**Kick-off: three-tray restaurant delivery robot**

Restaurants are short of floor staff. They want a robot that carries food from the kitchen to the tables and brings dishes back. We will build 3,000 a year and sell through dealers, who install, map the room and repair.

**Load.** Three trays, 10 kg on each. Every tray takes a 350 mm round platter and dishes 160 mm high. Serving surfaces lie 250 to 850 mm above the floor and can be reached from front and rear.

**Running.** 1.2 m/s with full load, ten hours on a charge, recharged in six. Floors have ramps to 5° and sills to 10 mm. The robot must turn round in an 800 mm aisle.

**Size.** At most 560 mm wide, 600 mm long and 1,500 mm high. At most 45 kg empty, so that two people can lift it into a van.

**Finding its way.** It steers itself among people, chair legs and table edges, and must not drive down a stair. Some sites have infrared markers on the ceiling, which it must read. Staff choose the table on a touch screen 1,000 to 1,400 mm above the floor.

**Safety.** It has a stop button that staff can hit in passing. A 150 N blow on it must neither tip nor break the robot. One welded contact must not keep the drive powered after a stop. From full speed, fully loaded on a dry floor, it stops within 0.7 m, with or without supply. Staff must be able to push a dead robot aside.

**Care.** Soup spilled from a tray must not reach the battery or the electronics in the base. A dealer changes the battery with hand tools, without taking off the body's covers.

**Shop.** We have machining, sheet metal, welding, electronics and final assembly. Regular suppliers do mouldings, castings, forgings, extrusions, bent tube, springs, rubber, painting and wiring.

## Design

**What the aisle allows**

A square-cornered box at the size limits, 560 x 600 mm, sweeps an 821 mm circle even when it turns about its middle. That is too much for an 800 mm aisle. So the base is 500 x 530 mm with corners of 96 and 130 mm radius, and sweeps about 615 mm.

The drive axle goes in the middle, so that the robot can turn either way without first moving to one side of the aisle. With driven wheels 100 mm from the rear of a 600 mm body, the front would swing at a 500 mm radius, and a full circle would need more than a metre.

**Keeping the middle wheels on the floor**

Two middle wheels need castors at both ends. If all six wheels were rigid, front castors standing on a 10 mm sill would lift the axle by 10 x 198/348 = 5.7 mm, and drive would be lost.

So each drive wheel shares a rocker with a rear castor, and the front castors stand on the frame. The pivot is 70 mm behind the axle. The trailing castor touches the floor 198 mm behind it, so the wheel takes 128/198 = 65% of the rocker's load. With the centre of mass about 5 mm behind the axle, the rockers carry 155/220 = 70% of the weight and the tyres nearly half.

An oil damper limits the swing to 5° up and 3.5° down. Its buffer has no preload, so it doesn't lift the tyres on a level floor.

The rocker has a castor pad about 62 mm wide on a 16 mm web. Milling it from solid would waste most of the block, so it is forged in 6061 and machined only at its seats. It swings on a 10 mm stainless pin in plain bushes.

**Torque and grip**

Loaded, the robot weighs 38 + 30 = 68 kg, or 667 N. A 5° ramp takes 58 N, and rolling at an assumed 2% takes 13 N. Each wheel then needs 71 x 0.0865/2 = 3.1 N m.

A 6.5 inch hub motor gives 6 N m rated and 18 peak. It turns at 160 rpm rated, where 1.2 m/s needs 132. It has no gearbox and leaves the space inboard to the rocker and battery. Its two 6003 bearings carry the wheel.

The axle's flats are clamped by four M6 screws at 6 N m, about 5 kN each. That resists at least 20 kN x 3.9 mm = 78 N m, against the 18 N m peak.

The sill is harder. A 75 mm castor meeting a 10 mm edge needs a push of 0.93 times its load. The rockers push the frame 23.5 mm above the castors' axles, which raises the load on the front pair from 197 to 219 N. That makes 204 N, from tyres whose load falls from 304 to about 290 N. That pull acts 61 mm below the rockers' pivots and takes another 204 x 61/198 = 63 N off the tyres. So a slow crossing needs friction of 204/227 = 0.9, and 9 N m a wheel.

**Trays between two uprights**

A single rear mast would carry 294 N at 0.24 m, a standing 71 N m, and would block the rear. Two side uprights hold each tray at both edges and leave front and rear open. The width follows: a 400 mm tray, 408 mm between uprights, 472 mm over their covers.

Each upright is a 20 x 50 mm 6063 box tube with walls of 1.5 to 2.5 mm. A bent tube joins them at the top. A level push of 88 N at the head is about what tips the loaded robot. It puts 41 N m on each foot, under 20 MPa at the drilled section, and bends the tubes about 2 mm. The uprights lean back 8°, which leaves the front 230 mm of the top tray clear of the head.

The trays are 2 mm aluminium on a hoop of 12 mm square tube. With 100 N on the front lip, each side tube carries 50 N x 211 mm = 10.6 N m at its front stud hole. That is 78 MPa, well below 6061-T6's yield.

**A stop button that can be hit**

A button on the front would turn a blow into a push over. This one sits behind the head, 1,270 mm up, and faces upward 18° off plumb. A moulded collar, clamped under the switch, covers its side up to 5 mm below its top. The line of a blow meets the floor about 50 mm ahead of the front castors' contact. That gives 143 N x 0.05 m = 7 N m, against 373 N x 0.155 m = 58 N m of weight.

Its two contacts each drop one of two relays in series. The dropped relays put the motors on a 0.33 ohm resistor, which brakes them without supply. A rocker switch at the rear opens that circuit so staff can push the robot.

**Seeing floor, tables and ceiling**

A lidar scans 172 mm up through a slot open over about 210°. It finds chair legs but not tabletops, so a depth camera in the base looks up 37°. Another in the head's chin looks 35° down and meets the floor 1.2 m ahead of the base. Four cliff sensors, two ahead of the front castors and two behind the rear ones, are only a last check. An infrared camera looks straight up for markers. The 10.1 inch screen spans about 1,070 to 1,280 mm above the floor.

**Ten hours from one pack**

With cells of 3.2 Ah, eight side by side, a pack of 25.9 V and 25.6 Ah holds 663 Wh, so the average draw may be 66 W. Sensors, screen and processor take about 17 W, leaving 49 W for driving, light, sound and losses. A 5 A charger needs 25.6/5 = 5.1 hours plus the final taper.

**Soup**

The base's top is in two covers. The rear one, over the circuit boards, has a foam seal all round. A gutter under the cross seam falls to a pipe that leads through the base to the floor. Rubber plugs close the screw wells.

**Shapes for 3,000 a year**

Shells are injection moulded, because thermoformed sheet would need its bosses and ribs added. Walls are 2.5 to 3 mm and most openings follow the draw. White covers are PC-ABS, dark ones ABS.

Sheet parts are laser-cut and bent: 4 mm steel for the bottom plate and front castor beam, 2 mm for the deck. Tray brackets number 18,000 a year and are stamped. Uprights and pivot stands are cut from extrusions.

**Cables, assembly and repair**

Power and stop leads rise in the right upright, data in the left, behind the tubes. Motor leads have slack for the rockers.

The bottom plate is built up first, with castor beam, rockers, battery box and posts. Lidar and battery follow from below, then deck, skirt, portal, covers, head and trays. The battery comes out downward after four screws, and its lead is long enough to lower it.

**Check against the brief**

- Size: met, 500 x 530 x 1,320 mm of 560 x 600 x 1,500. Turning: met, 615 mm in an 800 mm aisle.
- Mass: met as drawn, 38 kg of 45. Whether brakes, larger castors, springs and ballast fit into the other 7 kg has to be worked out.
- Trays: met. Surfaces lie at 306, 497 and 690 mm, with 396 mm between side lips and 167 mm clear at the lowest stud. 10 kg each is met by calculation for the hoops; brackets and their screws are to be tested.
- Speed and 5° ramp: met on torque, 3.1 of 6 N m, and on grip if the floor is dry, since 71 N from tyres that carry at least 282 N takes friction of 0.25. Standing on a ramp without supply: missed. There is no parking brake, so an unpowered loaded robot creeps down. Each hub motor needs a spring-applied brake that holds at least 64 N x 0.0865 m/2 = 2.8 N m, for 45 kg empty and 75 kg loaded, and one lever at the rear must free both for pushing. Unless the brake is built into the hub, the wheels must move out for it, since hub and rocker stand only 11 mm apart.
- 10 mm sill: missed at full speed, where the unsprung front castors would overload their beam. The dealer maps sills as slow zones. Slow crossing is missed too on many floors: from a standstill it needs friction of 0.9, which wet tile and many dry floors don't give. All four castors must have 100 mm wheels, which still fit under the skirt's top but need wider openings in the bottom plate, and the front pair must stand on springs that give only to a blow. They need a push of 0.75 x 205 = 154 N from tyres that then carry about 252 N, so friction of 0.6, which wet tile may still not give. The springs and their seats have to be worked out.
- Ten hours: to be tested. Cells of 2.6 Ah would allow only 54 W, with no reserve for an ageing pack, nor for the brakes' coils, which draw current as long as they hold the brakes open. Those of 3.2 Ah allow 66 W, and whether that is enough has to be tested with the brakes fitted. Recharge: to be tested with the robot switched off. About 5.5 hours rests on a guessed taper, and the electronics' 17 W would take 0.7 A of the charger's 5. Beyond six hours, charger and jack must carry more.
- Stop within 0.7 m: to be tested. At friction 0.3, 49 J/91 N = 0.54 m, and more in practice, because braking shifts weight from the tyres to the front castors; how much follows from the height of the centre of mass, still to be worked out. Without supply the braking also fades with speed. That distance must be calculated from the motors' data, and the spring-applied brakes may have to end the stop.
- Blow on the button: tipping met by calculation only for a blow along the button's axis; a level one of 150 N would tip the robot. Even at 45 kg and 560 mm wide, it would tip sideways over wheels about 0.20 m from the middle, at 441 N x 0.20 m = 88 N m, so a lower button would have to sit under 88/150 = 0.59 m, too low to hit in passing. Instead a collar covers the button's side, notched for the fingers that twist it free, so that it can only be pushed down; a level blow on the collar or the head remains a danger, and the buyer has yet to say whether the 150 N must be withstood from the side too. Strength to be tested, and also whether staff in front can hit the button behind the taller head, and whether fingers in notches only 16 mm wide can twist the button free.
- Welded contact: met by two relays. Pushing by hand: met on the level, where rolling takes about 13 N, but to be tested again with the brakes' lever.
- Stairs: to be tested, forward and in reverse. At full speed the front sensors, 88 mm ahead of the castors' contact, see an edge too late, so the controller must slow the robot whenever the chin camera doesn't see the floor. Without the two cliff sensors at the rear nothing would watch the floor behind. They look down 40 mm behind the rear castors' contact, so the controller holds reversing to 0.15 m/s: at friction 0.3 the loaded robot then stops in 0.77 J/91 N = 8 mm, after 15 mm in an assumed delay of 0.1 s. The larger castors would strike all four sensors, and the wider stance brings the castors' contact closer to where they look, so the sensors must move too, the rear ones to more than these 23 mm behind that contact. A dish over about 170 mm high at the top tray's front edge covers the middle of the chin camera's view. With that tray 45 mm higher the limit would be 130 mm, too little for dishes of 160 mm. Beneath the top and the middle tray 169 and 167 mm stay clear.
- Chair legs, table edges and markers: sensors fitted, to be tested. Screen height: met, 1,070 to 1,280 mm.
- Soup: missed at the front cover, to be tested elsewhere. The front cover only laps its ledge, by 21 mm and by about 6 mm round the camera's hollow, unsealed, above the motor driver. It needs foam all round as well, on a lowered ledge and, at the uprights, on a turned-down rim with a wider gap; how the foam runs from one to the other has to be worked out.
- Battery change: met, but the robot must be laid on its side or raised by some 100 mm to unplug the pack and let it out.
- 3,000 a year: processes suit it, not costed.

Two weaknesses come from the tall body and the central wheels. A level push of just under 50 N from behind at head height lifts the empty robot's rear. A press of roughly 18 N on the screen, an estimate to be tested, starts to lean it back on its buffers. Against the first, the castors must move out towards the 560 x 600 mm limit and ballast go low in the base, within 45 kg; what push that withstands has to be worked out. Against the second, the buffers must be stiffer or the rockers' pivots sit further back, by an amount not yet calculated. The model below doesn't yet have the brakes with their lever, the larger castors and the front pair's springs, the front cover's foam, the stiffer buffers or shifted pivots, or the wider stance with its ballast, and can't be released without them.

design.py (build123d, millimetres) builds the pieces and their assembly, and ends with product, the parts list, where each made piece names the folder of its shop programs. Its other words: bodies: what moves as one, the first standing still; joins: how the copies of a body hold; joints: a tree, each at 0 in the pose drawn; holds_by: the pair that keeps a setting, or hand, or load; stops: copies that meet at the end of a range; loops: pins that close a linkage; rolls: how it runs on the floor; cables: drawn only; order: each copy with the way it comes from, and how far; show: about six seconds of the product at work; along: threaded on before the wire is fixed; bends: pressed aside as the other moves; carries: the load of its use; yearly: how many are made in a year; spec: the ratings, loads, sizes and flows of such a product; drives: what moves each axis; tools: tool points with their payload. Part 1 of 4:

FILE: design.py
"""Three-tray restaurant delivery robot: x to its left, y to its rear, z up."""
import math
from functools import cache

from build123d import *


# Mouldings in general
WALL, THICK_WALL, SEAM, DRAFT, SLIGHT_DRAFT = 2.5, 3, 0.3, 1, 0.6
BOSS_D, BOSS_H, PILOT_D = 6.2, 10, 2.3  # for 2.9 thread-forming screws
WELL_D, WELL_WALL, WELL_FLOOR = 7.5, 1.6, 2  # sunk screw seats
RIB_T, RIB_H = 1.4, 7
CLEAR = {3: 3.4, 4: 4.5, 5: 5.5, 6: 6.6}  # ISO 273 medium
CLINCH = {3: (4.2, 6.3, 1.5), 4: (5.4, 7.9, 2), 5: (6.4, 8.7, 2), 6: (8.7, 11, 4)}  # shank, body, height
PITCH = {3: 0.5, 4: 0.7, 5: 0.8, 6: 1}

# Base shells; an inset is measured from the skirt's lower edge
BASE_W, BASE_L, FRONT_R, REAR_R, END_R = 500, 530, 96, 130, 600
SKIRT_Z, WAIST_Z, SLOT_Z, BASE_TOP = 30, 164, 180, 245
SKIRT_TAPER, BROW_TAPER, RIM_R = 5, 10, 2
WAIST_INSET = (WAIST_Z - SKIRT_Z) * math.tan(math.radians(SKIRT_TAPER))
LID_INSET, LEDGE_INSET, LID_SPLIT_Y = 31, 52, 5
LIDAR_Y, LIDAR_HOLE = -212, 48
SLOT_BACK = [(34, -178), (250, -146)]  # rear wall of the lidar slot, half
HOOD_REAR_Y = -136
SCOOP_W, SCOOP_Y, SCOOP_TILT, SCOOP_R = 106, -217, 37, 25
WINDOW_W, WINDOW_H, WINDOW_R, WINDOW_Z, PANE_T, PANE_LAP = 72, 21, 7, 227, 1.5, 4
BROW_SCREWS = [(105, -213), (197, -175)]  # each side
COLLAR_SCREWS = [(55, 229), (140, 210)]  # each side
REAR_LID_SCREW = (115, 185)  # each side
LID_POSTS = [(140, -104), (158, 104)]  # each side
LID_POST_H, LID_WELL = 40, 10
TAPE_W, TAPE_T, TAPE_GAP = 5, 3, 2.1  # foam seal round the rear top cover
GUTTER_L, GUTTER_W, GUTTER_D, GUTTER_FALL = 392, 7.5, 6.5, 2  # under the seam of the top covers
DRAIN_AT, SPOUT_D, SPOUT_BORE, SPOUT_Z = (102, LID_SPLIT_Y + GUTTER_W / 2), 9, 5.6, 223  # inside the tracks of all six wheels
PIPE_D, PIPE_WALL, PIPE_Z = 16, 1, (26, 229)
FRONT_SKIRT_POST, REAR_SKIRT_POST = (70, -152), (70, 152)  # each side
CAMERA_TOWER, CAMERA_SHELF_Z = (24, -158), 219
TAB_W, TAB_LEAD = 14, 6  # slotted feet of the collar
HOOK_X, HOOK_Y, HOOK_T, HOOK_H, FOOT_GAP = 221, 107, 2, 7, 1  # a white cover's foot floats in a slot of the skirt
STRIP_W, STRIP_H, STRIP_Z, SOCKET_Z = 280, 8, 220, 190  # status light and charging socket
RELEASE_TURN = 3  # brake release beside the socket
BRAKE_LEADS_AT, CLIFF_LEADS_AT, BRAKE_LEADS_D = (22, 180), (93, 160), 18  # holes in the skirt's top

# Portal, in its own leaning frame
LEAN, PORTAL_Y = 8, -29
OUTER_X, INNER_X, UPRIGHT_D = 236, 204, 88
EDGE_R, WHITE_DEPTH, INNER_R = 12, 11, 6
KNEE_Z, ARCH_TOP, SHOULDER, KNEE_R = 1069, 1129, 30, 45
ARMPIT_Z, BELLY_X, BELLY_Z = 1057, 70, 1026
CAP_X, ARCH_SEAM_Z, ARCH_SEAM = 126, 1022, 0.8  # seams between the mouldings
GUSSET_Z = 1058
HEEL_Z, TOE_Y = 222, -3  # the bevel at the foot of the white cover
NEST_Z, NEST_Y = 1033, -27  # where the head sinks into the arch
COVER_SCREWS = [340, 620, 760, 968]
HANGER_SCREWS = [(-17.5, 987), (17.5, 987)]
SADDLE_RIB, CLAMP_GAP = 12, 0.3  # the wells stop short of the bosses, so the screws draw both covers' ribs onto the core
ARCH_SCREWS = [(106, 1050), (152, 1065)]  # each side
CAP_SCREW_X, REAR_SCREW_X = 88, 72
SIGNAL_X, SIGNAL_Z, SIGNAL_W, SIGNAL_H = 34, 1058, 36, 10  # rear turn signals
LAMP_BOARD, LAMP_SCREW_X, LAMP_GAP = (136, 24), 62, 9

# Head, in its own frame: y up the glass, z out of it
HEAD_AT, HEAD_TILT = (0, 45, 1184), 15
HEAD_W, HEAD_H, HEAD_R, BAND_D, HEAD_D, BACK_R = 184, 284, 40, 55, 70, 6
CROWN_RISE = 11  # the band's top stays nearly level
GLASS_INSET, GLASS_T = 3, 1.5
LIP_H, LIP_INSET, REVEAL = 1.8, 1.35, 0.2  # the rabbet between band and back
SCREEN_W, SCREEN_H, SCREEN_Y = 135.4, 216.6, -8  # 10.1 inch, 1200 x 1920
LCD_W, LCD_H, LCD_T = 143, 229, 5
EYE_AT, EYE_D = (52, 123), 9
POWER_AT, SIM_AT, SIM_D = (68, -33), (17, -29), 16  # on the band's side
PANEL_HOLE = 16.2  # 16 mm panel switches
MIC_Z, MIC_RING, MIC_HOLE = -29, 32, 1.5
HUMP_W, HUMP_Y0, HUMP_Y1, HUMP_D, HUMP_DRAFT = 136, 54, 144, 118, 3
PERCH_W, PERCH_Y0, PERCH_Y1, PERCH_D, PERCH_R, STOP_Z = 52, 70, 126, 160, 8, -139  # the stop button faces up, so a blow on it runs down into the base
STOP_COLLAR_T, STOP_COLLAR_D, STOP_COLLAR_H, STOP_NOTCH = 2, 37.2, 24, (16, 12)  # the pressed button still stands 1 above its collar
SKY_Z, SKY_HOLE = -86, 26  # ceiling camera
SKY_BEND, SKY_LEG, SKY_HOLES = 113, 22, 20
SKY_SCREW = (33, 101)
CHIN_AT, CHIN_DIP, CHIN_WINDOW_Z, CHIN_SCREW = (-128.5, -34), 35, -21.5, (78, -66)  # the depth camera that looks down at the floor
HEAD_SCREWS = [(78, 95), (78, -24), (64, -128)]  # each side; the lowest ties the chin to the back below its mount, and is driven through the open arch
MOUNT_SCREWS = [(40, -80), (40, -118)]  # each side
HEAD_CABLE_AT, HEAD_CABLE_D = (71, -99), 18
HEAD_PLATE = [(58, -128, 6), (58, -86, 3), (80, -86, 6), (80, -36, 6)]  # half its outline
SIM_HOLDER = 20  # its depth
SPEAKER_Y, CPU_Y, CPU_W, CPU_H = 18, -42, 120, 60

# Trays
TRAY_W, TRAY_L, TRAY_R, TRAY_T, MAT_T = 400, 480, 68, 2, 1.5
SIDE_LIP, END_LIP, LIP_R = (332, 13), (250, 9), 4  # length and height; corner radius
TRAY_LEVELS = [306, 497, 690]  # the chin camera looks over the dishes on the top tray
SPARE_MOUNT_Z = 821  # for an accessory, but not a fourth tray: its dishes would hide the floor from the chin camera
FRAME_W, FRAME_L, FRAME_R, FRAME_TUBE, FRAME_WALL, FRAME_GAP = 360, 400, 45, 12, 1.5, 20
TUBE_R = 1  # edges of square tube
STUD_PITCH, STUD_Y = 38, (-29, 85)  # the lowest tray sits one pitch further back
BRACKET_L, BRACKET_FOOT, BRACKET_H, BRACKET_W, BRACKET_T = 170, 56, 32, 34, 2
MOUNT_PITCH, MOUNT_DROP = 28, 20
MOUNT_D, MOUNT_HOLE, STUD_L = 10, 11.5, 22  # the rivet nuts' heads carry the clamping force past the plastic cover

# Cargo
PLATTER_D, PLATTER_H, PLATTER_AT = 344, 22, (8, -18)
BOWL_D, BOWL_H, BOWL_RING, BOWL_TURN = 114, 54, 116, 2

# Chassis
PLATE_Z, PLATE_T, PLATE_INSET = 32, 4, 4.5
PLATE_TOP = PLATE_Z + PLATE_T
SHEET_T, HEAVY_T = 2, 3
CASTOR_X, FRONT_CASTOR_Y, REAR_CASTOR_Y = 146, -172, 176
CASTOR_OPENING, CASTOR_MOUTH, MOUTH_TURN = 132, 72, 20
CASTOR_D, CASTOR_W, CASTOR_H, CASTOR_TRAIL, CASTOR_PLATE, CASTOR_HOLES = 75, 22, 96, 22, 60, 48
BEAM_L, BEAM_W, BEAM_FOOT_L, BEAM_FEET_W, BEAM_LIP, BEAM_BOLT = 364, 90, 184, 144, 20, (81, 62)
BEAM_NOTCH = 140  # round the lidar
BEAM_T = PLATE_T  # the front castors are unsprung, so the beam takes the blow of a sill
BEAM_TOP = CASTOR_H + BEAM_T
DECK_W, DECK_L, DECK_Z, DECK_LIP = 408, 244, 192, 20
DECK_TOP = DECK_Z + SHEET_T
LID_SEAT = DECK_TOP + LID_POST_H
DECK_POST, POST_D, POST_THREAD = (105, 106), 16, 18
GROMMET_AT, GROMMET_HOLE = (112, -24), 30  # the plugs pass through
CHAIN_AT = (0, 248)  # static chain

# Drive and suspension
WHEEL_D, TYRE_W, HUB_D, TRACK, TYRE_ROOM = 173, 46, 130, 400, 8  # 6.5 inch hub motor
AXLE_Z = WHEEL_D / 2
AXLE_D, AXLE_FLATS = 16, 14
STATOR_D, STATOR_L, STATOR_TEETH, MAGNETS = 105, 24, 27, 30
ARM_X, ARM_W, ARM_WEB, ARM_CROOK, ARM_EYE, FORGE_DRAFT = CASTOR_X, 30, 16, 24, 26, 5
PIVOT_Y, SWING = 70, (-5, 3.5)  # each arm rocks between a drive wheel and a rear castor, and gives the wheel 65% of its load
NOSE_L, NOSE_H, NOSE_STOCK = 70, 23, 4  # the forged pad over the castor
SADDLE_L, SADDLE_Z, SADDLE_H, CAP_H, CAP_GAP, CAP_BOLT, ARM_THREAD = 50, 85, 27, 20, 1, (8, 15), 16
CLEVIS_GAP, CLEVIS_EAR, CLEVIS_BASE, CLEVIS_PIN, CLEVIS_H, CLEVIS_L = 32.6, 6, 10, 25, 37, 30
CLEVIS_W, CLEVIS_BOLT = CLEVIS_GAP + 2 * CLEVIS_EAR, 8.5
STAND_L, STAND_BOLT, STAND_DOWEL = 50, (10, 17), 19
PIVOT_Z = PLATE_TOP + CLEVIS_PIN
DOWEL_D, DOWEL_L = 4, 20  # ISO 8752 spring pins
DAMPER_Y, DAMPER_Z, DAMPER_L, DAMPER_LEAN = -88, PIVOT_Z, 90, 40
PIN_D, PIN_PLAY, PIN_L, GROOVE_D, GROOVE_W = 10, 0.05, 54, 8, 1.1  # grooves for DIN 6799 clips
GROOVE_AT = CLEVIS_W / 2 + 0.4
BUSH_D, BUSH_L, BUSH_FLANGE = 12, 10, 18
PISTON_Z, PISTON_T, BUFFER_SEAT, DAMPER_GLAND = 56, 4, 22, 4
LEAD_IN, TAP_ROOM = 0.5, 3

# Frame of the portal
CORE_W, CORE_D, CORE_WALL, CORE_Z = 20, 50, 2, (203, 1024)
FOOT_X = INNER_X + WALL + 1
CORE_X = FOOT_X + CORE_W / 2
YOKE_W, YOKE_D, YOKE_WALL, YOKE_R, YOKE_END, YOKE_BOLTS = 15, 45, 2, 45, 940, (954, 1012)
YOKE_Z = ARCH_TOP - (OUTER_X - CORE_X)
YOKE_TOP = YOKE_Z + YOKE_W / 2
FOOT_L, FOOT_W, FOOT_LOW, FOOT_BOLT_X, FOOT_BOLTS_Y = 228, 34, 20, 186, (-102, -40, 40, 102)
CORE_BOLTS = [(-16, 213), (16, 213), (-13, 231), (13, 231)]
CORE_PINS = [(-18, 222), (18, 222)]  # two spring pins in jig-drilled holes set each core's lean
RIVET_HOLE, RIVET_SINK, WELL_HOLE, TIP_HOLE = 7, 8.6, 13, 4.2
HEAD_HOLE = 11  # a screw's head passes one wall of a tube and clamps the other
LANE_X, LANE_Y, LANE_PITCH, CLIPS_Z = CORE_X - 1, CORE_D / 2 + 10.5, 8, (300, 660, 930)  # cables behind the core
WASHER = (6.4, 18, 1.6)  # ISO 7093 M6
NECK_W, NECK_BOLT = 120, (22, 13)  # head bracket

# Supply, boards and sensors
BATTERY, BATTERY_SOCKET = (140, 190, 80), (-46, -60)
BOX_PLAY, BOX_END_H, BOX_FLANGE, PAD, PAD_T, PAD_SQUEEZE = 0.5, 40, 20, (50, 170), 6, 2
BOX_X, BOX_Y = BATTERY[0] / 2 + BOX_PLAY + SHEET_T, BATTERY[1] / 2 + BOX_PLAY + SHEET_T
BATTERY_Z = PLATE_Z + PAD_T - PAD_SQUEEZE
BOX_ROOF = BATTERY_Z + BATTERY[2] + PAD_T - PAD_SQUEEZE
BOX_BOLT, BOX_LID_BOLT = (BOX_X + 11, 25), (BOX_X + 11, 70)
LEAD_CLIP = (-60, 6)  # it holds the battery's lead under the deck
LIDAR_W, LIDAR_BODY, LIDAR_TURRET, LIDAR_BAND, LIDAR_HOLES = 56, 45, 29, 11, 40
LIDAR_Z = (WAIST_Z + SLOT_Z - LIDAR_TURRET) / 2 - LIDAR_BODY  # it scans in the middle of the slot
BRIDGE_W, BRIDGE_FEET, BRIDGE_BOLT = 100, 142, (62, 18)
CLIFF_AT, REAR_CLIFF_AT, CLIFF_L, BUSH_HOLE = (105, -238), (100, 238), 32, 12.2  # M12 cliff sensors ahead of the front castors and behind the rear ones
DEPTH_CAMERA, DEPTH_HOLES, DEPTH_SETBACK = (90, 25, 25), 45, 5
DRIVER, DRIVER_Y, DRIVER_BOLT = (150, 97, 30), -64, (70, 30)
RESISTOR, RESISTOR_FOOT, RESISTOR_LUGS, RESISTOR_Y, RESISTOR_BOLT = (65, 47.5, 24), 3.7, 88, 195, (17.5, 18.5)  # 100 W aluminium housing
BOARD_T, STANDOFF_H, BOARD_EDGE = 1.6, 8, 5
POWER_BOARD, POWER_BOARD_AT = (160, 84), (-65, 58)
CONTROL_BOARD, CONTROL_BOARD_AT = (80, 64), (98, 68)

# Brake release: a two-pole snap-in rocker switch
RELEASE_L = 32  # rim length, in front of the panel
RELEASE_W = 25  # rim width
RELEASE_RIM = 2.2  # rim thickness
RELEASE_CUT_L = 30.2  # cut-out length
RELEASE_CUT_W = 22.2  # cut-out width
RELEASE_PANEL_MIN = 0.8  # thinnest panel
RELEASE_PANEL_MAX = 3  # thickest panel
RELEASE_DEPTH = 17  # body depth behind the panel's front, without the tabs
RELEASE_TILT = 8  # tilt of the rocker to either side
RELEASE_TAB_W = 6.3  # width of the push-on tabs
RELEASE_TAB_L = 9  # length of the tabs
RELEASE_TABS = [[0, -5.5], [0, 5.5], [10, -5.5], [10, 5.5]]  # tabs' places, x and y

# Grommet that holds the drain pipe in the deck; the pipe stretches it by 1
DRAIN_HOLE = 20  # hole in the panel
DRAIN_T = 2  # panel thickness
DRAIN_BORE = 15  # bore, for the pipe
DRAIN_OD = 25  # flange diameter
DRAIN_F = 2  # flange thickness, each side
DRAIN_H = 6  # height over all
DRAIN_SKIN = 0  # skin that closes the bore at the outer face, 0 if open

# Keyed sockets, from the middle of their board or unit
SOCKET_H, PLUG_H = 6, 10
POWER_SOCKETS = {"battery": (-47, -28), "drive": (67, -22), "charger": (-58, 33), "head": (-72, -8), "stop": (-72, 12), "link": (72, 14),
                 "brake": (56, -38), "release": (54, 2.5)}
CONTROL_SOCKETS = {"link": (-33, 4), "drive": (-18, -26), "lidar": (14, -26), "head": (33, -14), "strip": (0, 26), "left cliff": (33, 0), "right cliff": (33, 14),
                   "left rear cliff": (23, 26), "right rear cliff": (12, 26)}
CPU_SOCKETS = {"power": (-42, -22), "data": (28, -23), "depth": (42, -23), "lamp": (-50, -8), "display": (-8, 23), "speaker": (8, 23), "sky": (-26, 23),
               "microphones": (-42, 23), "eye": (26, 23), "switch": (42, 23), "sim": (52, 8), "floor": (52, -8)}
DRIVER_SOCKETS = {"left": ((69, 8, 16), (1, 0, 0)), "right": ((-69, 8, 16), (-1, 0, 0)), "supply": ((50, 54, 12), (0, 1, 0)), "bus": ((22, 54, 24), (0, 1, 0))}

PORTAL = Location((0, PORTAL_Y, 0), (-LEAN, 0, 0))
HEAD = Location(HEAD_AT, (90 - HEAD_TILT, 0, 0))
UP, DOWN, LEFT, RIGHT, REAR, FRONT = (0, 0, 1), (0, 0, -1), (1, 0, 0), (-1, 0, 0), (0, 1, 0), (0, -1, 0)
SIDES = (1, -1)


def tan(degrees):
    return math.tan(math.radians(degrees))


def sin(degrees):
    return math.sin(math.radians(degrees))


def cos(degrees):
    return math.cos(math.radians(degrees))


def at(point, way=UP):
    """A place whose z points along way."""
    return Plane(point, x_dir=(0, 1, 0) if abs(Vector(way).X) > 0.9 else (1, 0, 0), z_dir=way).location


def both(points):
    """Each point and its mirror image across the middle plane."""
    return [(s * p[0], *p[1:]) for s in SIDES for p in points]


def corners(x, y):
    return both([(x, -y), (x, y)])


def spot(place, *point):
    return (place * Pos(*point)).position


def rounded(points):
    """A polygon face; a third number rounds that corner."""
    ends, edges = [], []
    for before, p, after in zip([points[-1], *points], points, [*points[1:], points[0]]):
        here, r = Vector(p[:2]), p[2] if len(p) > 2 else 0
        a, b = (Vector(before[:2]) - here).normalized(), (Vector(after[:2]) - here).normalized()
        half = a.get_angle(b) / 2
        ends.append((here + a * (r / tan(half)), here + (a + b).normalized() * (r / sin(half) - r), here + b * (r / tan(half))) if r else (here,))
    for corner, following in zip(ends, [*ends[1:], ends[0]]):
        if len(corner) > 1:
            edges.append(Edge.make_three_point_arc(*corner))
        if (following[0] - corner[-1]).length > 1e-6:
            edges.append(Edge.make_line(corner[-1], following[0]))
    face = Face(Wire(edges))
    return face if face.normal_at().Z > 0 else -face


def shifted(points, d):
    """An anticlockwise polygon moved inward by d, its roundings concentric."""
    out = []
    for before, p, after in zip([points[-1], *points], points, [*points[1:], points[0]]):
        a, b = (Vector(p[:2]) - Vector(before[:2])).normalized(), (Vector(after[:2]) - Vector(p[:2])).normalized()
        q = Vector(p[:2]) + Vector(-a.Y - b.Y, a.X + b.X) * (d / (1 + a.dot(b)))
        out.append((q.X, q.Y, p[2] - d * math.copysign(1, a.cross(b).Z) if len(p) > 2 and p[2] else 0))
    return out


def oblong(w, h, r, x=0, y=0):
    return rounded([(x - w / 2, y - h / 2, r), (x + w / 2, y - h / 2, r), (x + w / 2, y + h / 2, r), (x - w / 2, y + h / 2, r)])


def symmetric(half):
    return [*half, *[(-p[0], *p[1:]) for p in half[::-1]]]


def folded(path, t):
    """The section of a sheet that lies left of path, bent to an inside radius of one thickness."""
    ways = [(Vector(b) - Vector(a)).normalized() for a, b in zip(path, path[1:])]
    near, far = [], []
    for p, a, b in zip(path, [ways[0], *ways], [*ways, ways[-1]]):
        turn = a.cross(b).Z
        q = Vector(p) + Vector(-a.Y - b.Y, a.X + b.X) * (t / (1 + a.dot(b)))
        near.append((*p, 0 if abs(turn) < 1e-6 else 2 * t if turn > 0 else t))
        far.append((q.X, q.Y, 0 if abs(turn) < 1e-6 else t if turn > 0 else 2 * t))
    return rounded(near + far[::-1])


def prism(face, start, end, plane=Plane.XY, draft=0, edge=0):
    """A sketch extruded from start to end along the plane's normal, narrowing by draft, its far edge rounded."""
    with BuildPart() as solid:
        section = plane.offset(start) * face
        extrude(section if end > start else -section, amount=abs(end - start), taper=draft)
        if edge:
            fillet(solid.faces().sort_by(Axis((0, 0, 0), plane.z_dir * (end - start)))[-1].edges(), edge)
    return solid.part


def block(x0, x1, y0, y1, z0, z1):
    return Solid.make_box(x1 - x0, y1 - y0, z1 - z0, Plane((x0, y0, z0)))


def turned(profile):
    """A half section (radius, z) revolved about z."""
    return Solid.revolve(Plane.XZ * rounded(profile), 360, Axis.Z)


def rod(d, start, end):
    return Solid.make_cylinder(d / 2, end - start, Plane.XY.offset(start))


def ring(bore, d, start, end):
    return turned([(bore / 2, start), (d / 2, start), (d / 2, end), (bore / 2, end)])


def boss(height=BOSS_H):
    """A screw boss with its top at z = 0, rooted in the wall below."""
    return turned([(0, 0), (0, -height - 1), (BOSS_D / 2 + (height + 1) * tan(DRAFT), -height - 1), (BOSS_D / 2, 0)])


def pilot(depth=BOSS_H + 0.5):
    """The cored hole of a boss, with its lead-in."""
    return turned([(0, 0), (0, -depth), (PILOT_D / 2 - depth * tan(SLIGHT_DRAFT), -depth), (PILOT_D / 2, -0.5), (PILOT_D / 2 + 0.4, 0)])


def well(height, d=WELL_D):
    """The outside of a sunk screw seat that stands on z = 0."""
    r = d / 2 + WELL_WALL
    return turned([(0, 0), (r, 0, 0.8), (r + height * tan(DRAFT), height), (0, height)])


def well_bore(height, d=WELL_D, hole=CLEAR[3]):
    return turned([(0, 0), (hole / 2, 0), (hole / 2, WELL_FLOOR), (d / 2, WELL_FLOOR), (d / 2 + height * tan(DRAFT), height + 1), (0, height + 1)])


def rib(length, height=RIB_H):
    """A rib along x that rises from z = 0."""
    return prism(oblong(length, RIB_T, 0), -0.5, height, draft=DRAFT)


# Base shells


def corner_centre(r):
    x = BASE_W / 2 - r
    return x, BASE_L / 2 - END_R + math.sqrt((END_R - r) ** 2 - x**2)


CORNER_Y = corner_centre(REAR_R)[1]


def base_plan(inset):
    """Straight sides, bowed ends and round corners."""
    arcs = []
    for side, end, r in ((1, -1, FRONT_R), (1, 1, REAR_R), (-1, 1, REAR_R), (-1, -1, FRONT_R)):
        x, y = corner_centre(r)
        turn = math.degrees(math.acos(x / (END_R - r)))
        arcs.append([(side * (x + (r - inset) * cos(a)), end * (y + (r - inset) * sin(a))) for a in (0, turn / 2, turn)][::side * end])
    edges = []
    for end, first, second, third in ((1, *arcs[:3]), (-1, *arcs[2:], arcs[0])):
        edges += [Edge.make_three_point_arc(*first), Edge.make_line(first[2], second[0]), Edge.make_three_point_arc(*second),
                  Edge.make_three_point_arc(second[2], (0, end * (BASE_L / 2 - inset)), third[0])]
    return Face(Wire(edges))


def skirt_opening():
    """Room for the deck and the two tyres."""
    x, y, tyre_x, tyre_y = DECK_W / 2 + 5, DECK_L / 2 + 5, (TRACK + TYRE_W) / 2 + TYRE_ROOM, 85
    return rounded(symmetric([(x, -y, 8), (x, -tyre_y, 8), (tyre_x, -tyre_y, 8), (tyre_x, tyre_y, 8), (x, tyre_y, 8), (x, y, 8)]))


@cache
def skirt_body(wall=0):
    return prism(base_plan(wall), SKIRT_Z, WAIST_Z - wall, draft=SKIRT_TAPER, edge=RIM_R)


def make_skirt():
    with BuildPart() as skirt:
        add(skirt_body())
        add(skirt_body(THICK_WALL), mode=Mode.SUBTRACT)
        with BuildSketch(Plane.XY.offset(WAIST_Z)):
            add(skirt_opening())
            with Locations((0, LIDAR_Y)):
                Circle(LIDAR_HOLE / 2)
            with Locations(BRAKE_LEADS_AT, CLIFF_LEADS_AT):
                Circle(BRAKE_LEADS_D / 2)
            with Locations(*both([FRONT_SKIRT_POST, REAR_SKIRT_POST])):
                Circle(CLEAR[6] / 2)
            with Locations(*both([(HOOK_X, HOOK_Y)])):
                RectangleRounded(HOOK_T + 2 * SEAM, TAB_W + 4, 1)
        extrude(amount=-THICK_WALL, mode=Mode.SUBTRACT)
        seats = both([*COLLAR_SCREWS, REAR_LID_SCREW])
        with Locations(*[at((x, y, WAIST_Z - BOSS_H), DOWN) for x, y in seats]):
            add(boss(BOSS_H - THICK_WALL))
        with Locations(*[(x, y, WAIST_Z) for x, y in seats]):
            add(pilot(BOSS_H), mode=Mode.SUBTRACT)
        with Locations((0, COLLAR_Y - THICK_WALL / 2, WAIST_Z)):
            Box(12, THICK_WALL, 2 * SEAM, mode=Mode.SUBTRACT)  # room for the collar's gate mark
    return skirt.part


def slot_plan(grown=0):
    """What the lidar sweeps, seen from above."""
    return rounded(shifted(symmetric([(SLOT_BACK[1][0], -BASE_L / 2 - 60), *SLOT_BACK[::-1]]), -grown))


def slot_room(grown=0):
    return prism(slot_plan(grown), WAIST_Z, SLOT_Z + grown, draft=3)


def tower(wall=0):
    """A hollow column of the hood, under the depth camera's bracket."""
    top = CAMERA_SHELF_Z - (8 if wall else 0)
    return turned([(0, WAIST_Z), (8 - wall, WAIST_Z), (3.6 if not wall else 2.2, top), (0, top)])


def make_lidar_hood():
    """Roof and rear wall of the lidar slot."""
    with BuildPart() as hood:
        add(block(-BASE_W / 2, BASE_W / 2, SLOT_BACK[0][1] - 5, HOOD_REAR_Y, WAIST_Z, WAIST_Z + WALL))
        add(slot_room(WALL))
        add(slot_room(), mode=Mode.SUBTRACT)
        add(prism(base_plan(WAIST_INSET + THICK_WALL + SEAM), WAIST_Z, SLOT_Z + 10, draft=BROW_TAPER), mode=Mode.INTERSECT)
        with Locations((0, LIDAR_Y)):
            add(rod(LIDAR_HOLE, SLOT_Z, SLOT_Z + WALL), mode=Mode.SUBTRACT)
        with Locations(*both([FRONT_SKIRT_POST])):
            add(rod(CLEAR[6], WAIST_Z, WAIST_Z + WALL), mode=Mode.SUBTRACT)
        with Locations(*[(x, y, SLOT_Z + WALL + BOSS_H) for x, y in both(BROW_SCREWS)]):
            add(boss())
            add(pilot(), mode=Mode.SUBTRACT)
        with Locations(*both([CAMERA_TOWER])):
            add(tower())
            add(tower(2), mode=Mode.SUBTRACT)
            with Locations((0, 0, CAMERA_SHELF_Z)):
                add(pilot(8), mode=Mode.SUBTRACT)
    return hood.part


WINDOW = at((0, SCOOP_Y - (BASE_TOP - WINDOW_Z) * tan(SCOOP_TILT), WINDOW_Z), (0, -cos(SCOOP_TILT), sin(SCOOP_TILT)))


def scoop_plan(z, grown=0):
    """The hollow in front of the depth camera, at height z; its cheeks open at 45 degrees."""
    y, x = SCOOP_Y - (BASE_TOP - z) * tan(SCOOP_TILT) + grown / cos(SCOOP_TILT), SCOOP_W / 2 + grown / 3
    return rounded(symmetric([(x + 50, y - 50), (x, y, SCOOP_R + grown)]))


def scoop(grown=0):
    low, high = WINDOW_Z - 40, BASE_TOP + 10
    return Solid.extrude(Plane.XY.offset(low) * scoop_plan(low, grown), (0, (high - low) * tan(SCOOP_TILT), high - low))


def lid_room(inset, gap, z0, z1):
    """The base's plan, set back round the scoop."""
    return prism(base_plan(inset), z0, z1) - prism(scoop_plan(BASE_TOP, gap), z0, z1)


def window_cut():
    """The camera's opening; its walls follow the mould's pull."""
    return Solid.extrude(Pos(0, 0, 1) * (Plane(WINDOW) * oblong(WINDOW_W, WINDOW_H, WINDOW_R)), (0, 0, -1 - THICK_WALL / sin(SCOOP_TILT)))


def portal_y(depth, z):
    """Where a line of the upright, depth behind its middle, passes height z."""
    return PORTAL_Y + depth / cos(LEAN) + z * tan(LEAN)


def foot_outline(inset=0):
    """The white cover from the side: upright, bevelled heel and the band that runs rearward."""
    front, rear, top, low = -UPRIGHT_D / 2, UPRIGHT_D / 2, 700, WAIST_Z - 40
    heel = portal_y(front, HEEL_Z)
    toe = heel + (TOE_Y - heel) * (HEEL_Z - low) / (HEEL_Z - WAIST_Z)
    return rounded(shifted([(portal_y(front, top), top, 20), (heel, HEEL_Z, 20), (toe, low, 20), (CORNER_Y + 50, low, 20), (CORNER_Y + 50, BASE_TOP, 20),
                            (portal_y(rear, BASE_TOP), BASE_TOP, 2), (portal_y(rear, top), top, 20)], inset))


@cache
def brow_room():
    return prism(base_plan(WAIST_INSET + THICK_WALL), WAIST_Z, BASE_TOP - 2 * WALL, draft=BROW_TAPER) - scoop(THICK_WALL)


def make_brow():
    """The dark shell above the lidar slot."""
    seat = SLOT_Z + WALL + BOSS_H
    with BuildPart() as brow:
        add(prism(base_plan(WAIST_INSET), WAIST_Z, BASE_TOP, draft=BROW_TAPER, edge=RIM_R))
        add(scoop(), mode=Mode.SUBTRACT)
        add(brow_room(), mode=Mode.SUBTRACT)
        add(lid_room(LID_INSET - SEAM, 3, BASE_TOP - WALL, BASE_TOP + 1), mode=Mode.SUBTRACT)
        add(lid_room(LEDGE_INSET, 9, BASE_TOP - 10, BASE_TOP), mode=Mode.SUBTRACT)
        add(window_cut(), mode=Mode.SUBTRACT)
        add(slot_room(), mode=Mode.SUBTRACT)
        extrude(Plane.YZ * foot_outline(-FOOT_GAP), amount=BASE_W, both=True, mode=Mode.SUBTRACT)
        split(bisect_by=Plane.XZ.offset(-TOE_Y - 10))
        with Locations(*[(x, y, seat) for x, y in both(BROW_SCREWS)]):
            add(well(BASE_TOP - WALL - 1 - seat))
            add(well_bore(BASE_TOP - WALL - seat), mode=Mode.SUBTRACT)
    return brow.part


def make_camera_pane():
    with BuildPart() as pane:
        with BuildSketch():
            RectangleRounded(WINDOW_W + 2 * PANE_LAP, WINDOW_H + 2 * PANE_LAP, 8)
        extrude(amount=PANE_T)
    return pane.part


LID_Z = BASE_TOP - WALL


def lid_ribs(middle, length, across):
    return [Location((x, middle, LID_Z), (180, 0, 90)) * rib(length) for x in (-90, 0, 90)] + [Location((0, y, LID_Z), (180, 0, 0)) * rib(340) for y in across]


def upright_notches(gap):
    y0, y1 = portal_y(-UPRIGHT_D / 2, LID_Z) - gap, portal_y(UPRIGHT_D / 2, LID_Z) + gap
    return [oblong(60, y1 - y0, INNER_R + gap, s * (INNER_X - gap + 30), (y0 + y1) / 2) for s in SIDES]


def gutter_body(wall=0):
    """Shut at both ends; its floor falls toward the spout."""
    half, floor = GUTTER_L / 2 + 1, LID_Z - GUTTER_D - WALL + wall
    plan = oblong(GUTTER_L - 2 * wall, GUTTER_W + 2 * (WALL - wall), WALL - wall, 0, DRAIN_AT[1])
    fall = rounded([(-half, BASE_TOP), (-half, floor), (DRAIN_AT[0], floor - GUTTER_FALL), (half, floor), (half, BASE_TOP)])
    return prism(plan, LID_Z, floor - 2 * GUTTER_FALL, draft=DRAFT) & prism(fall, -BASE_L, 0, Plane.XZ)


def spout(d, rise=0):
    """It hangs from the gutter's lowest point into the mouth of the drain pipe."""
    top = LID_Z - GUTTER_D - GUTTER_FALL - WALL / 2 + rise
    return Pos(DRAIN_AT) * turned([(0, SPOUT_Z), (d / 2, SPOUT_Z), (d / 2 + (top - SPOUT_Z) * tan(DRAFT), top), (0, top)])


def make_front_top_cover():
    """It lies on the brow's ledge, and its gutter reaches under the rear cover."""
    with BuildPart() as cover:
        add(lid_room(LID_INSET, 3 + SEAM, LID_Z, BASE_TOP))
        split(bisect_by=Plane.XZ.offset(-LID_SPLIT_Y))
        add([prism(notch, LID_Z, BASE_TOP) for notch in upright_notches(SEAM)], mode=Mode.SUBTRACT)
        add([gutter_body(), spout(SPOUT_D)])
        add([gutter_body(WALL), spout(SPOUT_BORE, WALL)], mode=Mode.SUBTRACT)
        rim = TAPE_GAP + WALL + SEAM  # the rear cover's rim and its seal sit in the gutter's end walls
        add(prism(oblong(BASE_W, rim, 0, 0, LID_SPLIT_Y + rim / 2), LID_Z, BASE_TOP - TAPE_W, draft=DRAFT), mode=Mode.SUBTRACT)
        add(lid_ribs(-85, 160, (-140, -30)))
        with Locations(*both([(*LID_POSTS[0], LID_SEAT)])):
            add(well(LID_Z + 1 - LID_SEAT, LID_WELL))
            add(well_bore(BASE_TOP - LID_SEAT, LID_WELL, CLEAR[4]), mode=Mode.SUBTRACT)
    return cover.part


def make_drain_pipe():
    """It leads what the gutter catches through deck and bottom plate to the floor."""
    with BuildPart() as pipe:
        with BuildSketch(Plane.XY.offset(PIPE_Z[0])):
            Circle(PIPE_D / 2)
            Circle(PIPE_D / 2 - PIPE_WALL, mode=Mode.SUBTRACT)
        extrude(amount=PIPE_Z[1] - PIPE_Z[0])
    return pipe.part


def rear_lid_plan(gap):
    """The opening between the white covers, the uprights and the front top cover, less a gap all round."""
    with BuildSketch() as plan:
        add(base_plan(BASE_W / 2 - OUTER_X + WHITE_DEPTH + gap))
        add(oblong(BASE_W, BASE_L, 0, 0, LID_SPLIT_Y + gap + BASE_L / 2), mode=Mode.INTERSECT)
        add(upright_notches(gap), mode=Mode.SUBTRACT)
    return plan.face()


def make_rear_top_cover():
    """Its rim is turned down to carry the seal."""
    with BuildPart() as cover:
        add(prism(rear_lid_plan(TAPE_GAP), BASE_TOP - TAPE_W, BASE_TOP, draft=SLIGHT_DRAFT))
        add(prism(rear_lid_plan(TAPE_GAP + WALL), BASE_TOP - TAPE_W, LID_Z, draft=DRAFT), mode=Mode.SUBTRACT)
        add(lid_ribs(118, 200, (120, 168)))
        with Locations(*both([(*LID_POSTS[1], LID_SEAT)])):
            add(well(LID_Z + 1 - LID_SEAT, LID_WELL))
            add(well_bore(BASE_TOP - LID_SEAT, LID_WELL, CLEAR[4]), mode=Mode.SUBTRACT)
        with Locations(*both([(*REAR_LID_SCREW, WAIST_Z)])):
            add(well(LID_Z + 1 - WAIST_Z))
            add(well_bore(BASE_TOP - WAIST_Z), mode=Mode.SUBTRACT)
    return cover.part


def make_cover_seal():
    with BuildPart() as tape:
        extrude(rear_lid_plan(TAPE_GAP - TAPE_T) - rear_lid_plan(TAPE_GAP), amount=-TAPE_W, dir=UP)
    return tape.part


def make_well_plug():
    r = LID_WELL / 2
    with BuildPart() as plug:
        add(turned([(0, -4), (r, -4), (r + 0.5, -2.5), (r + 0.5, 0), (r + 1.5, 0), (r + 1.5, 0.8, 0.6), (0, 0.8)]))
    return plug.part


def slotted_tab(length):
    """A foot that slides under a screw head at the origin; its root lies toward +y."""
    with BuildPart() as tab:
        with BuildSketch():
            add(rounded([(-TAB_W / 2, -TAB_LEAD, 2), (TAB_W / 2, -TAB_LEAD, 2), (TAB_W / 2 + 1, length), (-TAB_W / 2 - 1, length)]))
            with Locations((0, -TAB_LEAD)):
                SlotCenterToCenter(2 * TAB_LEAD, 3.2, rotation=90, mode=Mode.SUBTRACT)
        extrude(amount=2 * WELL_FLOOR)
        slope = tan(SLIGHT_DRAFT)
        wedge = [(-TAB_LEAD, (length + TAB_LEAD) * slope), (length, 0), (length, WELL_FLOOR + length * slope), (-TAB_LEAD, WELL_FLOOR - TAB_LEAD * slope)]
        extrude(Plane.YZ * rounded(wedge), amount=TAB_W, both=True, mode=Mode.INTERSECT)
    return tab.part


@cache
def collar_body(wall=0):
    return prism(base_plan(BASE_W / 2 - OUTER_X + wall), WAIST_Z - (20 if wall else 0), BASE_TOP - wall, edge=EDGE_R - wall)


COLLAR_Y = BASE_L / 2 - (BASE_W / 2 - OUTER_X)
BOW_Y = BASE_L / 2 - END_R  # centre of the rear end's bow
RELEASE = Location((0, BOW_Y), (0, 0, -RELEASE_TURN)) * Plane((0, COLLAR_Y - BOW_Y, SOCKET_Z), x_dir=UP, z_dir=REAR).location
RELEASE_PIVOT = Pos(0, 0, RELEASE_RIM / 2)


def make_rear_collar():
    with BuildPart() as collar:
        with Locations(*[(x, y, WAIST_Z) for x, y in both(COLLAR_SCREWS)]):
            add(slotted_tab(24))
        add(collar_body(1), mode=Mode.INTERSECT)
        add(collar_body() - collar_body(THICK_WALL) - prism(base_plan(BASE_W / 2 - OUTER_X + WHITE_DEPTH), SLOT_Z, BASE_TOP + 1))
        split(bisect_by=Plane.XZ.offset(-CORNER_Y - SEAM), keep=Keep.BOTTOM)
        with Locations(at((0, COLLAR_Y + SEAM, SOCKET_Z), REAR)):
            add(rod(22, -3.5, 0))  # flat seat of the charging socket
            add(rod(BUSH_HOLE, -5, 1), mode=Mode.SUBTRACT)
        with Locations(spot(RELEASE, 0, 0, -THICK_WALL / 2)):
            Box(RELEASE_CUT_W, 2 * THICK_WALL, RELEASE_CUT_L + 0.2, mode=Mode.SUBTRACT)
        with BuildSketch(Plane.XZ.offset(-COLLAR_Y - 1)):
            with Locations((0, STRIP_Z)):
                SlotOverall(STRIP_W, STRIP_H)
        extrude(amount=40, mode=Mode.SUBTRACT)
    return collar.part


# Covers of the portal

SHOULDER_X = OUTER_X - (ARCH_TOP - KNEE_Z) / tan(SHOULDER)
COVER_BOSS_X = OUTER_X - THICK_WALL - BOSS_H
COVER_WELL_X = COVER_BOSS_X - CLAMP_GAP
COVER_RIBS = [z + s * SADDLE_RIB for z in COVER_SCREWS for s in SIDES]


def arch_outline(inset=0):
    return rounded(shifted(symmetric([(OUTER_X, 0, 20), (OUTER_X, KNEE_Z, KNEE_R), (SHOULDER_X, ARCH_TOP, KNEE_R)]), inset))


@cache
def arch_body(wall=0):
    with BuildPart() as body:
        extrude(Plane.XZ * arch_outline(wall), amount=UPRIGHT_D / 2 - wall, both=True)
        ends = body.faces().sort_by(Axis.Y)
        fillet(ends[0].edges() + ends[-1].edges(), EDGE_R - wall)
    return body.part


def inside_white(gap=0):
    """All that lies inside the seam between the white and the dark covers."""
    return prism(arch_outline(WHITE_DEPTH + gap), -300, 300, Plane.XZ)


@cache
def side_body(wall=0):
    joint = Plane.XY.offset(600)
    foot = PORTAL.inverse() * prism(foot_outline(wall), INNER_X, OUTER_X - wall, Plane.YZ, edge=EDGE_R - wall)
    return foot.split(joint, Keep.BOTTOM) + (arch_body(wall) & block(CAP_X - 20, BASE_W, -100, 100, joint.origin.Z, ARCH_TOP + 10))


def hook_room(start, thickness=0):
    """The room under the foot's hook from x = start outward; it widens toward its root."""
    root, low = OUTER_X - 1, WAIST_Z + FOOT_GAP - HOOK_H
    half = [(TAB_W / 2 + (x - HOOK_X) * tan(2 * DRAFT), x) for x in (start, root)]
    return Location((0, HOOK_Y), (0, 0, -90)) * prism(rounded(symmetric(half)), low, WAIST_Z + FOOT_GAP + thickness)


def foot_hook():
    x0, x1, root, z = HOOK_X - HOOK_T / 2, HOOK_X + HOOK_T / 2, OUTER_X - THICK_WALL, WAIST_Z + FOOT_GAP
    fall = (root - x0) * tan(SLIGHT_DRAFT)
    section = [(OUTER_X, z), (OUTER_X, z + HOOK_T), (x0, z + HOOK_T - 2 * fall, 2), (x0, z - HOOK_H, 0.8), (x1, z - HOOK_H), (x1, z - fall), (root, z)]
    return prism(rounded(section), 0, -BASE_L, Plane.XZ) & hook_room(x0 - 1, HOOK_T)


@cache
def make_left_outer_cover():
    with BuildPart() as cover:
        add(side_body())
        add(side_body(THICK_WALL), mode=Mode.SUBTRACT)
        add(inside_white(), mode=Mode.SUBTRACT)
        add(PORTAL.inverse() * block(CAP_X + ARCH_SEAM, BASE_W, -100, 300, WAIST_Z + FOOT_GAP, 1400), mode=Mode.INTERSECT)
        add(PORTAL.inverse() * block(0, BASE_W, CORNER_Y, 400, 0, BASE_TOP + 10), mode=Mode.SUBTRACT)
        add(PORTAL.inverse() * foot_hook())
        with Locations(*[at((COVER_BOSS_X, 0, z), RIGHT) for z in COVER_SCREWS]):
            add(boss())
            add(pilot(), mode=Mode.SUBTRACT)
        with Locations(*[at((OUTER_X - THICK_WALL, 0, z), RIGHT) for z in COVER_RIBS]):
            add(rib(CORE_D - 6, OUTER_X - THICK_WALL - CORE_X - CORE_W / 2))  # they bear on the core
    return cover.part


def make_right_outer_cover():
    with BuildPart() as cover:
        add(make_left_outer_cover())
        mirror(about=Plane.YZ, mode=Mode.REPLACE)
    return cover.part


def mount_spots():
    """(y, z) of the tray screws in the portal's frame, level by level."""
    levels = [z - MAT_T - TRAY_T - FRAME_TUBE - MOUNT_DROP for z in TRAY_LEVELS] + [SPARE_MOUNT_Z]
    return [tuple(spot(PORTAL.inverse(), 0, portal_y(0, z) + s * MOUNT_PITCH / 2, z))[1:] for z in levels for s in SIDES]


def inner_body(wall=0):
    x0, x1, half = INNER_X + wall, OUTER_X - WHITE_DEPTH - SEAM, UPRIGHT_D / 2 - wall
    lean = (x1 - x0) * tan(1.5)
    return prism(rounded([(x0, -half + lean, INNER_R - wall), (x1, -half), (x1, half), (x0, half - lean, INNER_R - wall)]), 200, ARCH_SEAM_Z + (20 if wall else 0))


@cache
def make_left_inner_cover():
    with BuildPart() as cover:
        add(inner_body())
        add(inner_body(WALL), mode=Mode.SUBTRACT)
        add(PORTAL.inverse() * block(0, BASE_W, -200, 200, 0, LID_Z), mode=Mode.SUBTRACT)
        with Locations(*[at((INNER_X + WALL, 0, z), LEFT) for z in COVER_RIBS]):
            add(rib(CORE_D + 14, 4))  # notched to saddle the core
        with Locations(*[at((INNER_X, y, z), LEFT) for y, z in HANGER_SCREWS]):
            add(rod(BOSS_D, 0, FOOT_X - INNER_X))
            Hole(CLEAR[3] / 2, 2 * WALL)
        add(block(FOOT_X, CORE_X, -CORE_D / 2 - 0.15, CORE_D / 2 + 0.15, *CORE_Z), mode=Mode.SUBTRACT)
        with Locations(*[at((COVER_WELL_X, 0, z), RIGHT) for z in COVER_SCREWS]):
            add(well(COVER_WELL_X - INNER_X - 1))
            add(well_bore(COVER_WELL_X - INNER_X), mode=Mode.SUBTRACT)
        with BuildSketch(Plane.YZ.offset(INNER_X)):
            with Locations(*mount_spots()):
                Circle(MOUNT_HOLE / 2)
        extrude(amount=WALL, mode=Mode.SUBTRACT)
    return cover.part


def make_right_inner_cover():
    with BuildPart() as cover:
        add(make_left_inner_cover())
        mirror(about=Plane.YZ, mode=Mode.REPLACE)
    return cover.part


NEST_X = HEAD_W / 2 + 0.5


def gusset_outline(side):
    return rounded([(side * NEST_X, ARCH_TOP - WHITE_DEPTH), (side * (NEST_X + 1), GUSSET_Z), (side * (NEST_X + 2.5), GUSSET_Z), (side * (CAP_X - 6.5), ARCH_TOP - WHITE_DEPTH)])


def make_arch_cap():
    """The white top of the arch, with a gusset down each side of the head."""
    with BuildPart() as cap:
        add(arch_body())
        add(arch_body(THICK_WALL), mode=Mode.SUBTRACT)
        add(inside_white(), mode=Mode.SUBTRACT)
        add(block(-CAP_X, CAP_X, -100, 100, KNEE_Z, ARCH_TOP + 1), mode=Mode.INTERSECT)
        add(block(-NEST_X, NEST_X, -100, NEST_Y, KNEE_Z, ARCH_TOP + 1), mode=Mode.SUBTRACT)
        front, top = -UPRIGHT_D / 2 + 0.1, ARCH_TOP - WHITE_DEPTH
        blade = prism(rounded([(front, top), (front + 0.7, GUSSET_Z), (front + 2.1, GUSSET_Z), (front + 2.8, top)]), -CAP_X, CAP_X, Plane.YZ)
        for side in SIDES:
            add(blade & prism(gusset_outline(side), 0, UPRIGHT_D, Plane.XZ))
        with Locations(*[at((s * CAP_SCREW_X, 0, YOKE_TOP), DOWN) for s in SIDES]):
            add(boss(ARCH_TOP - THICK_WALL - YOKE_TOP))
            add(pilot(ARCH_TOP - THICK_WALL - YOKE_TOP), mode=Mode.SUBTRACT)
    return cap.part


@cache
def chin_body(wall=0):
    """The front half of the arch's dark inside, before it is trimmed to the white seam."""
    half = [(BELLY_X, BELLY_Z, 80), (INNER_X, ARMPIT_Z, 25), (INNER_X, ARCH_SEAM_Z - 60, 10), (OUTER_X + 30, ARCH_SEAM_Z - 60, 10), (OUTER_X + 30, ARCH_TOP + 30, 10)]
    return prism(rounded(shifted(symmetric(half), wall)), SEAM / 2, UPRIGHT_D / 2 - wall, Plane.XZ, DRAFT, INNER_R - wall)


@cache
def chin_shell():
    return ((chin_body() - chin_body(WALL)) & inside_white(ARCH_SEAM)) - block(-BASE_W, BASE_W, -100, 100, 0, ARCH_SEAM_Z + ARCH_SEAM)


ARCH_BOSS_Y = -UPRIGHT_D / 2 + WALL + BOSS_H
LAMP_Y = UPRIGHT_D / 2 - WALL - LAMP_GAP


def make_front_arch_cover():
    with BuildPart() as cover:
        add(chin_shell())
        nest = symmetric([(NEST_X, NEST_Z, HEAD_R), (NEST_X, ARCH_TOP)])
        extrude(Plane.XZ * rounded(nest), amount=UPRIGHT_D, mode=Mode.SUBTRACT)
        gussets = symmetric([(NEST_X + 2.5 + SEAM, GUSSET_Z - SEAM), (CAP_X - 6.5 + 2 * SEAM, ARCH_TOP - WHITE_DEPTH)])
        extrude(Plane.XZ * rounded(gussets), amount=UPRIGHT_D, mode=Mode.SUBTRACT)
        with Locations(*[at((x, ARCH_BOSS_Y, z), REAR) for x, z in both(ARCH_SCREWS)]):
            add(boss())
            add(pilot(), mode=Mode.SUBTRACT)
    return cover.part


def rear_arch_wells():
    """Seat and height of each sunk screw of the rear arch cover."""
    seats = [(x, ARCH_BOSS_Y, z) for x, z in both(ARCH_SCREWS)] + both([(REAR_SCREW_X, YOKE_D / 2, YOKE_Z)])
    return [(at(p, REAR), UPRIGHT_D / 2 - p[1]) for p in seats]


def make_rear_arch_cover():
    with BuildPart() as cover:
        add(chin_shell())
        mirror(about=Plane.XZ, mode=Mode.REPLACE)
        for seat, height in rear_arch_wells():
            with Locations(seat):
                add(well(height - 1))
                add(well_bore(height), mode=Mode.SUBTRACT)
        with BuildSketch(Plane.XZ.offset(-UPRIGHT_D / 2)):
            with Locations(*both([(SIGNAL_X, SIGNAL_Z)])):
                SlotOverall(SIGNAL_W, SIGNAL_H)
        extrude(amount=WALL, mode=Mode.SUBTRACT)
        with Locations(*[at((s * LAMP_SCREW_X, LAMP_Y, SIGNAL_Z), FRONT) for s in SIDES]):
            add(boss(LAMP_GAP))
            add(pilot(LAMP_GAP), mode=Mode.SUBTRACT)
    return cover.part


def make_signal_lens():
    with BuildPart() as lens:
        with BuildSketch():
            SlotOverall(SIGNAL_W + 2 * PANE_LAP, SIGNAL_H + 2 * PANE_LAP)
        extrude(amount=PANE_T)
    return lens.part


# Head

BACK_RIM = -BAND_D - REVEAL
CROWN_SLOPE = math.degrees(math.atan(CROWN_RISE / BAND_D + tan(DRAFT)))
POWER_SEAT, SIM_SEAT = [at((HEAD_W / 2 - (BAND_D + z) * tan(DRAFT), y, z), (cos(DRAFT), 0, sin(DRAFT))) for y, z in (POWER_AT, SIM_AT)]

MIC_SEAT = at((0, HEAD_H / 2 + CROWN_RISE - (BAND_D + MIC_Z) * tan(CROWN_SLOPE), MIC_Z), (0, cos(CROWN_SLOPE), sin(CROWN_SLOPE)))
SKY_SEAT = at((0, HUMP_Y1 + (SKY_Z + HEAD_D - WALL) * tan(HUMP_DRAFT), SKY_Z), (0, cos(HUMP_DRAFT), -sin(HUMP_DRAFT)))
STOP_SEAT = at((0, PERCH_Y1 + (STOP_Z + HUMP_D - WALL) * tan(HUMP_DRAFT), STOP_Z), (0, cos(HUMP_DRAFT), -sin(HUMP_DRAFT)))
CHIN_WINDOW = at((0, (BAND_D + CHIN_WINDOW_Z) * tan(DRAFT) - HEAD_H / 2, CHIN_WINDOW_Z), (0, -cos(DRAFT), sin(DRAFT)))
BAND_BOSS_Z = -GLASS_T - WALL - BOSS_H
CPU_SCREWS = [(x, CPU_Y + y) for x, y in corners(CPU_W / 2 - 5, CPU_H / 2 - 5)]


def head_plan(inset=0):
    return oblong(HEAD_W - 2 * inset, HEAD_H - 2 * inset, HEAD_R - inset)


def band_plan(inset=0, z=-BAND_D):
    """The band's section at depth z: it narrows toward the glass."""
    rise, inset = -z / BAND_D * CROWN_RISE, inset + (BAND_D + z) * tan(DRAFT)
    return oblong(HEAD_W - 2 * inset, HEAD_H + rise - 2 * inset, HEAD_R - inset, 0, rise / 2)


def band_body(wall=0, front=0):
    return Solid.make_loft([(Pos(0, 0, z) * band_plan(wall, z)).outer_wire() for z in (-BAND_D, front)], ruled=True)


def side_holes(reach=2):
    """For the power button and the SIM cover."""
    return [at(seat.position, LEFT) * rod(d, -WALL - 1, reach) for seat, d in ((POWER_SEAT, PANEL_HOLE), (SIM_SEAT, SIM_D))]


def mic_holes(reach=5):
    return [at(MIC_SEAT.position, REAR) * Rot(0, 0, 60 * k) * Pos(MIC_RING / 2, 0) * rod(MIC_HOLE, -WALL - 4, reach) for k in range(6)]


def chin_hole(reach=2):
    return at(CHIN_WINDOW.position, FRONT) * prism(oblong(WINDOW_W, WINDOW_H, WINDOW_R), -WALL - 1, reach)


def make_head_band():
    with BuildPart() as band:
        add(band_body())
        add(band_body(WALL, -GLASS_T - WALL), mode=Mode.SUBTRACT)
        extrude(head_plan(GLASS_INSET - 0.4), amount=-GLASS_T, mode=Mode.SUBTRACT)
        add(prism(band_plan(LIP_INSET), -BAND_D, -BAND_D + LIP_H + SEAM), mode=Mode.SUBTRACT)
        with BuildSketch():
            with Locations((0, SCREEN_Y)):
                RectangleRounded(LCD_W + 2, LCD_H + 2, 1)
            with Locations(EYE_AT):
                Circle(EYE_D / 2)
        extrude(amount=-GLASS_T - WALL, mode=Mode.SUBTRACT)
        with Locations(*[at((x, y, BAND_BOSS_Z), DOWN) for x, y in both([*HEAD_SCREWS, CHIN_SCREW])]):
            add(boss())
            add(pilot(), mode=Mode.SUBTRACT)
        add([*side_holes(), *mic_holes(), chin_hole()], mode=Mode.SUBTRACT)
    return band.part


@cache
def back_body(wall=0):
    hump = oblong(HUMP_W - 2 * wall, HUMP_Y1 - HUMP_Y0 - 2 * wall, 20 - wall, 0, (HUMP_Y0 + HUMP_Y1) / 2)
    perch = oblong(PERCH_W - 2 * wall, PERCH_Y1 - PERCH_Y0 - 2 * wall, EDGE_R - wall, 0, (PERCH_Y0 + PERCH_Y1) / 2)
    return (prism(band_plan(wall), BACK_RIM, -HEAD_D + wall, draft=DRAFT, edge=BACK_R - wall) + prism(hump, -HEAD_D + WALL, -HUMP_D + wall, draft=HUMP_DRAFT, edge=EDGE_R - wall)
            + prism(perch, -HUMP_D + WALL, -PERCH_D + wall, draft=HUMP_DRAFT, edge=PERCH_R - wall))


def stop_hole(reach=3):
    return at(spot(STOP_SEAT, 0, 0, -WALL / 2), REAR) * rod(PANEL_HOLE, -WALL, reach)


def sky_hole(reach=2):
    return at(SKY_SEAT.position, REAR) * rod(SKY_HOLE, -WALL - 1, reach)


def make_head_back():
    with BuildPart() as back:
        add(back_body())
        add(back_body(WALL), mode=Mode.SUBTRACT)
        with BuildSketch(Plane.XY.offset(BACK_RIM)):
            add(band_plan(LIP_INSET + REVEAL))
            add(band_plan(WALL), mode=Mode.SUBTRACT)
        extrude(amount=LIP_H + REVEAL)
        with Locations(*[at((x, y, BAND_BOSS_Z), DOWN) for x, y in both(HEAD_SCREWS)]):
            add(well(HEAD_D + BAND_BOSS_Z - 1))
            add(well_bore(HEAD_D + BAND_BOSS_Z), mode=Mode.SUBTRACT)
        with Locations(*[(x, y, -HEAD_D + WALL + BOSS_H) for x, y in CPU_SCREWS], *both([(*SKY_SCREW, -HUMP_D + WALL + BOSS_H)])):
            add(boss())
            add(pilot(), mode=Mode.SUBTRACT)
        with BuildSketch(Plane.XY.offset(-HEAD_D)):
            with Locations(*both(MOUNT_SCREWS)):
                Circle(CLEAR[5] / 2)
            with Locations(*both([HEAD_CABLE_AT])):
                Circle(HEAD_CABLE_D / 2)
            for y in range(-15, 16, 5):  # speaker grille
                with Locations((0, SPEAKER_Y + y)):
                    SlotOverall(2 * math.sqrt(20**2 - y**2), 2.4)
            with Locations((0, CPU_Y + 20)):  # vents behind the processor
                with GridLocations(7, 1, 11, 1):
                    SlotOverall(16, 2.4, rotation=90)
        extrude(amount=WALL, mode=Mode.SUBTRACT)
        add([sky_hole(), stop_hole()], mode=Mode.SUBTRACT)
    return back.part


def make_ceiling_camera_pane():
    with BuildPart() as pane:
        with BuildSketch():
            Circle(SKY_HOLE / 2 + PANE_LAP)
        extrude(amount=PANE_T)
    return pane.part


def make_sim_cover():
    """A soft plug whose bead snaps behind the band's wall."""
    r = SIM_D / 2
    with BuildPart() as plug:
        with BuildSketch(Plane.XZ):
            add(rounded([(0, 1.2), (0, -0.4), (r - 1.7, -0.4), (r - 1.5, -WALL - 2), (r - 0.4, -WALL - 2), (r + 0.4, -WALL - 0.6), (r - 0.1, -WALL - 0.1), (r - 0.1, 0), (r + 2, 0), (r + 1.9, 1.2, 0.8)]))
        revolve(axis=Axis.Z)
    return plug.part


def make_cover_glass():
    with BuildPart() as glass:
        with BuildSketch():
            add(head_plan(GLASS_INSET))
            with Locations((0, SCREEN_Y)):
                Rectangle(SCREEN_W, SCREEN_H, mode=Mode.SUBTRACT)
            with Locations(EYE_AT):
                Circle(EYE_D / 2, mode=Mode.SUBTRACT)
        extrude(amount=-GLASS_T)
    return glass.part


def make_display():
    with BuildPart() as display:
        with Locations((0, SCREEN_Y, -GLASS_T / 2)):
            Box(SCREEN_W, SCREEN_H, GLASS_T)
        with Locations((0, SCREEN_Y, -GLASS_T - LCD_T / 2)):
            Box(LCD_W, LCD_H, LCD_T)
        with Locations((0, 20, -GLASS_T - LCD_T - 1.5)):
            Box(26, 6, 3)  # flat-cable socket
    return display.part
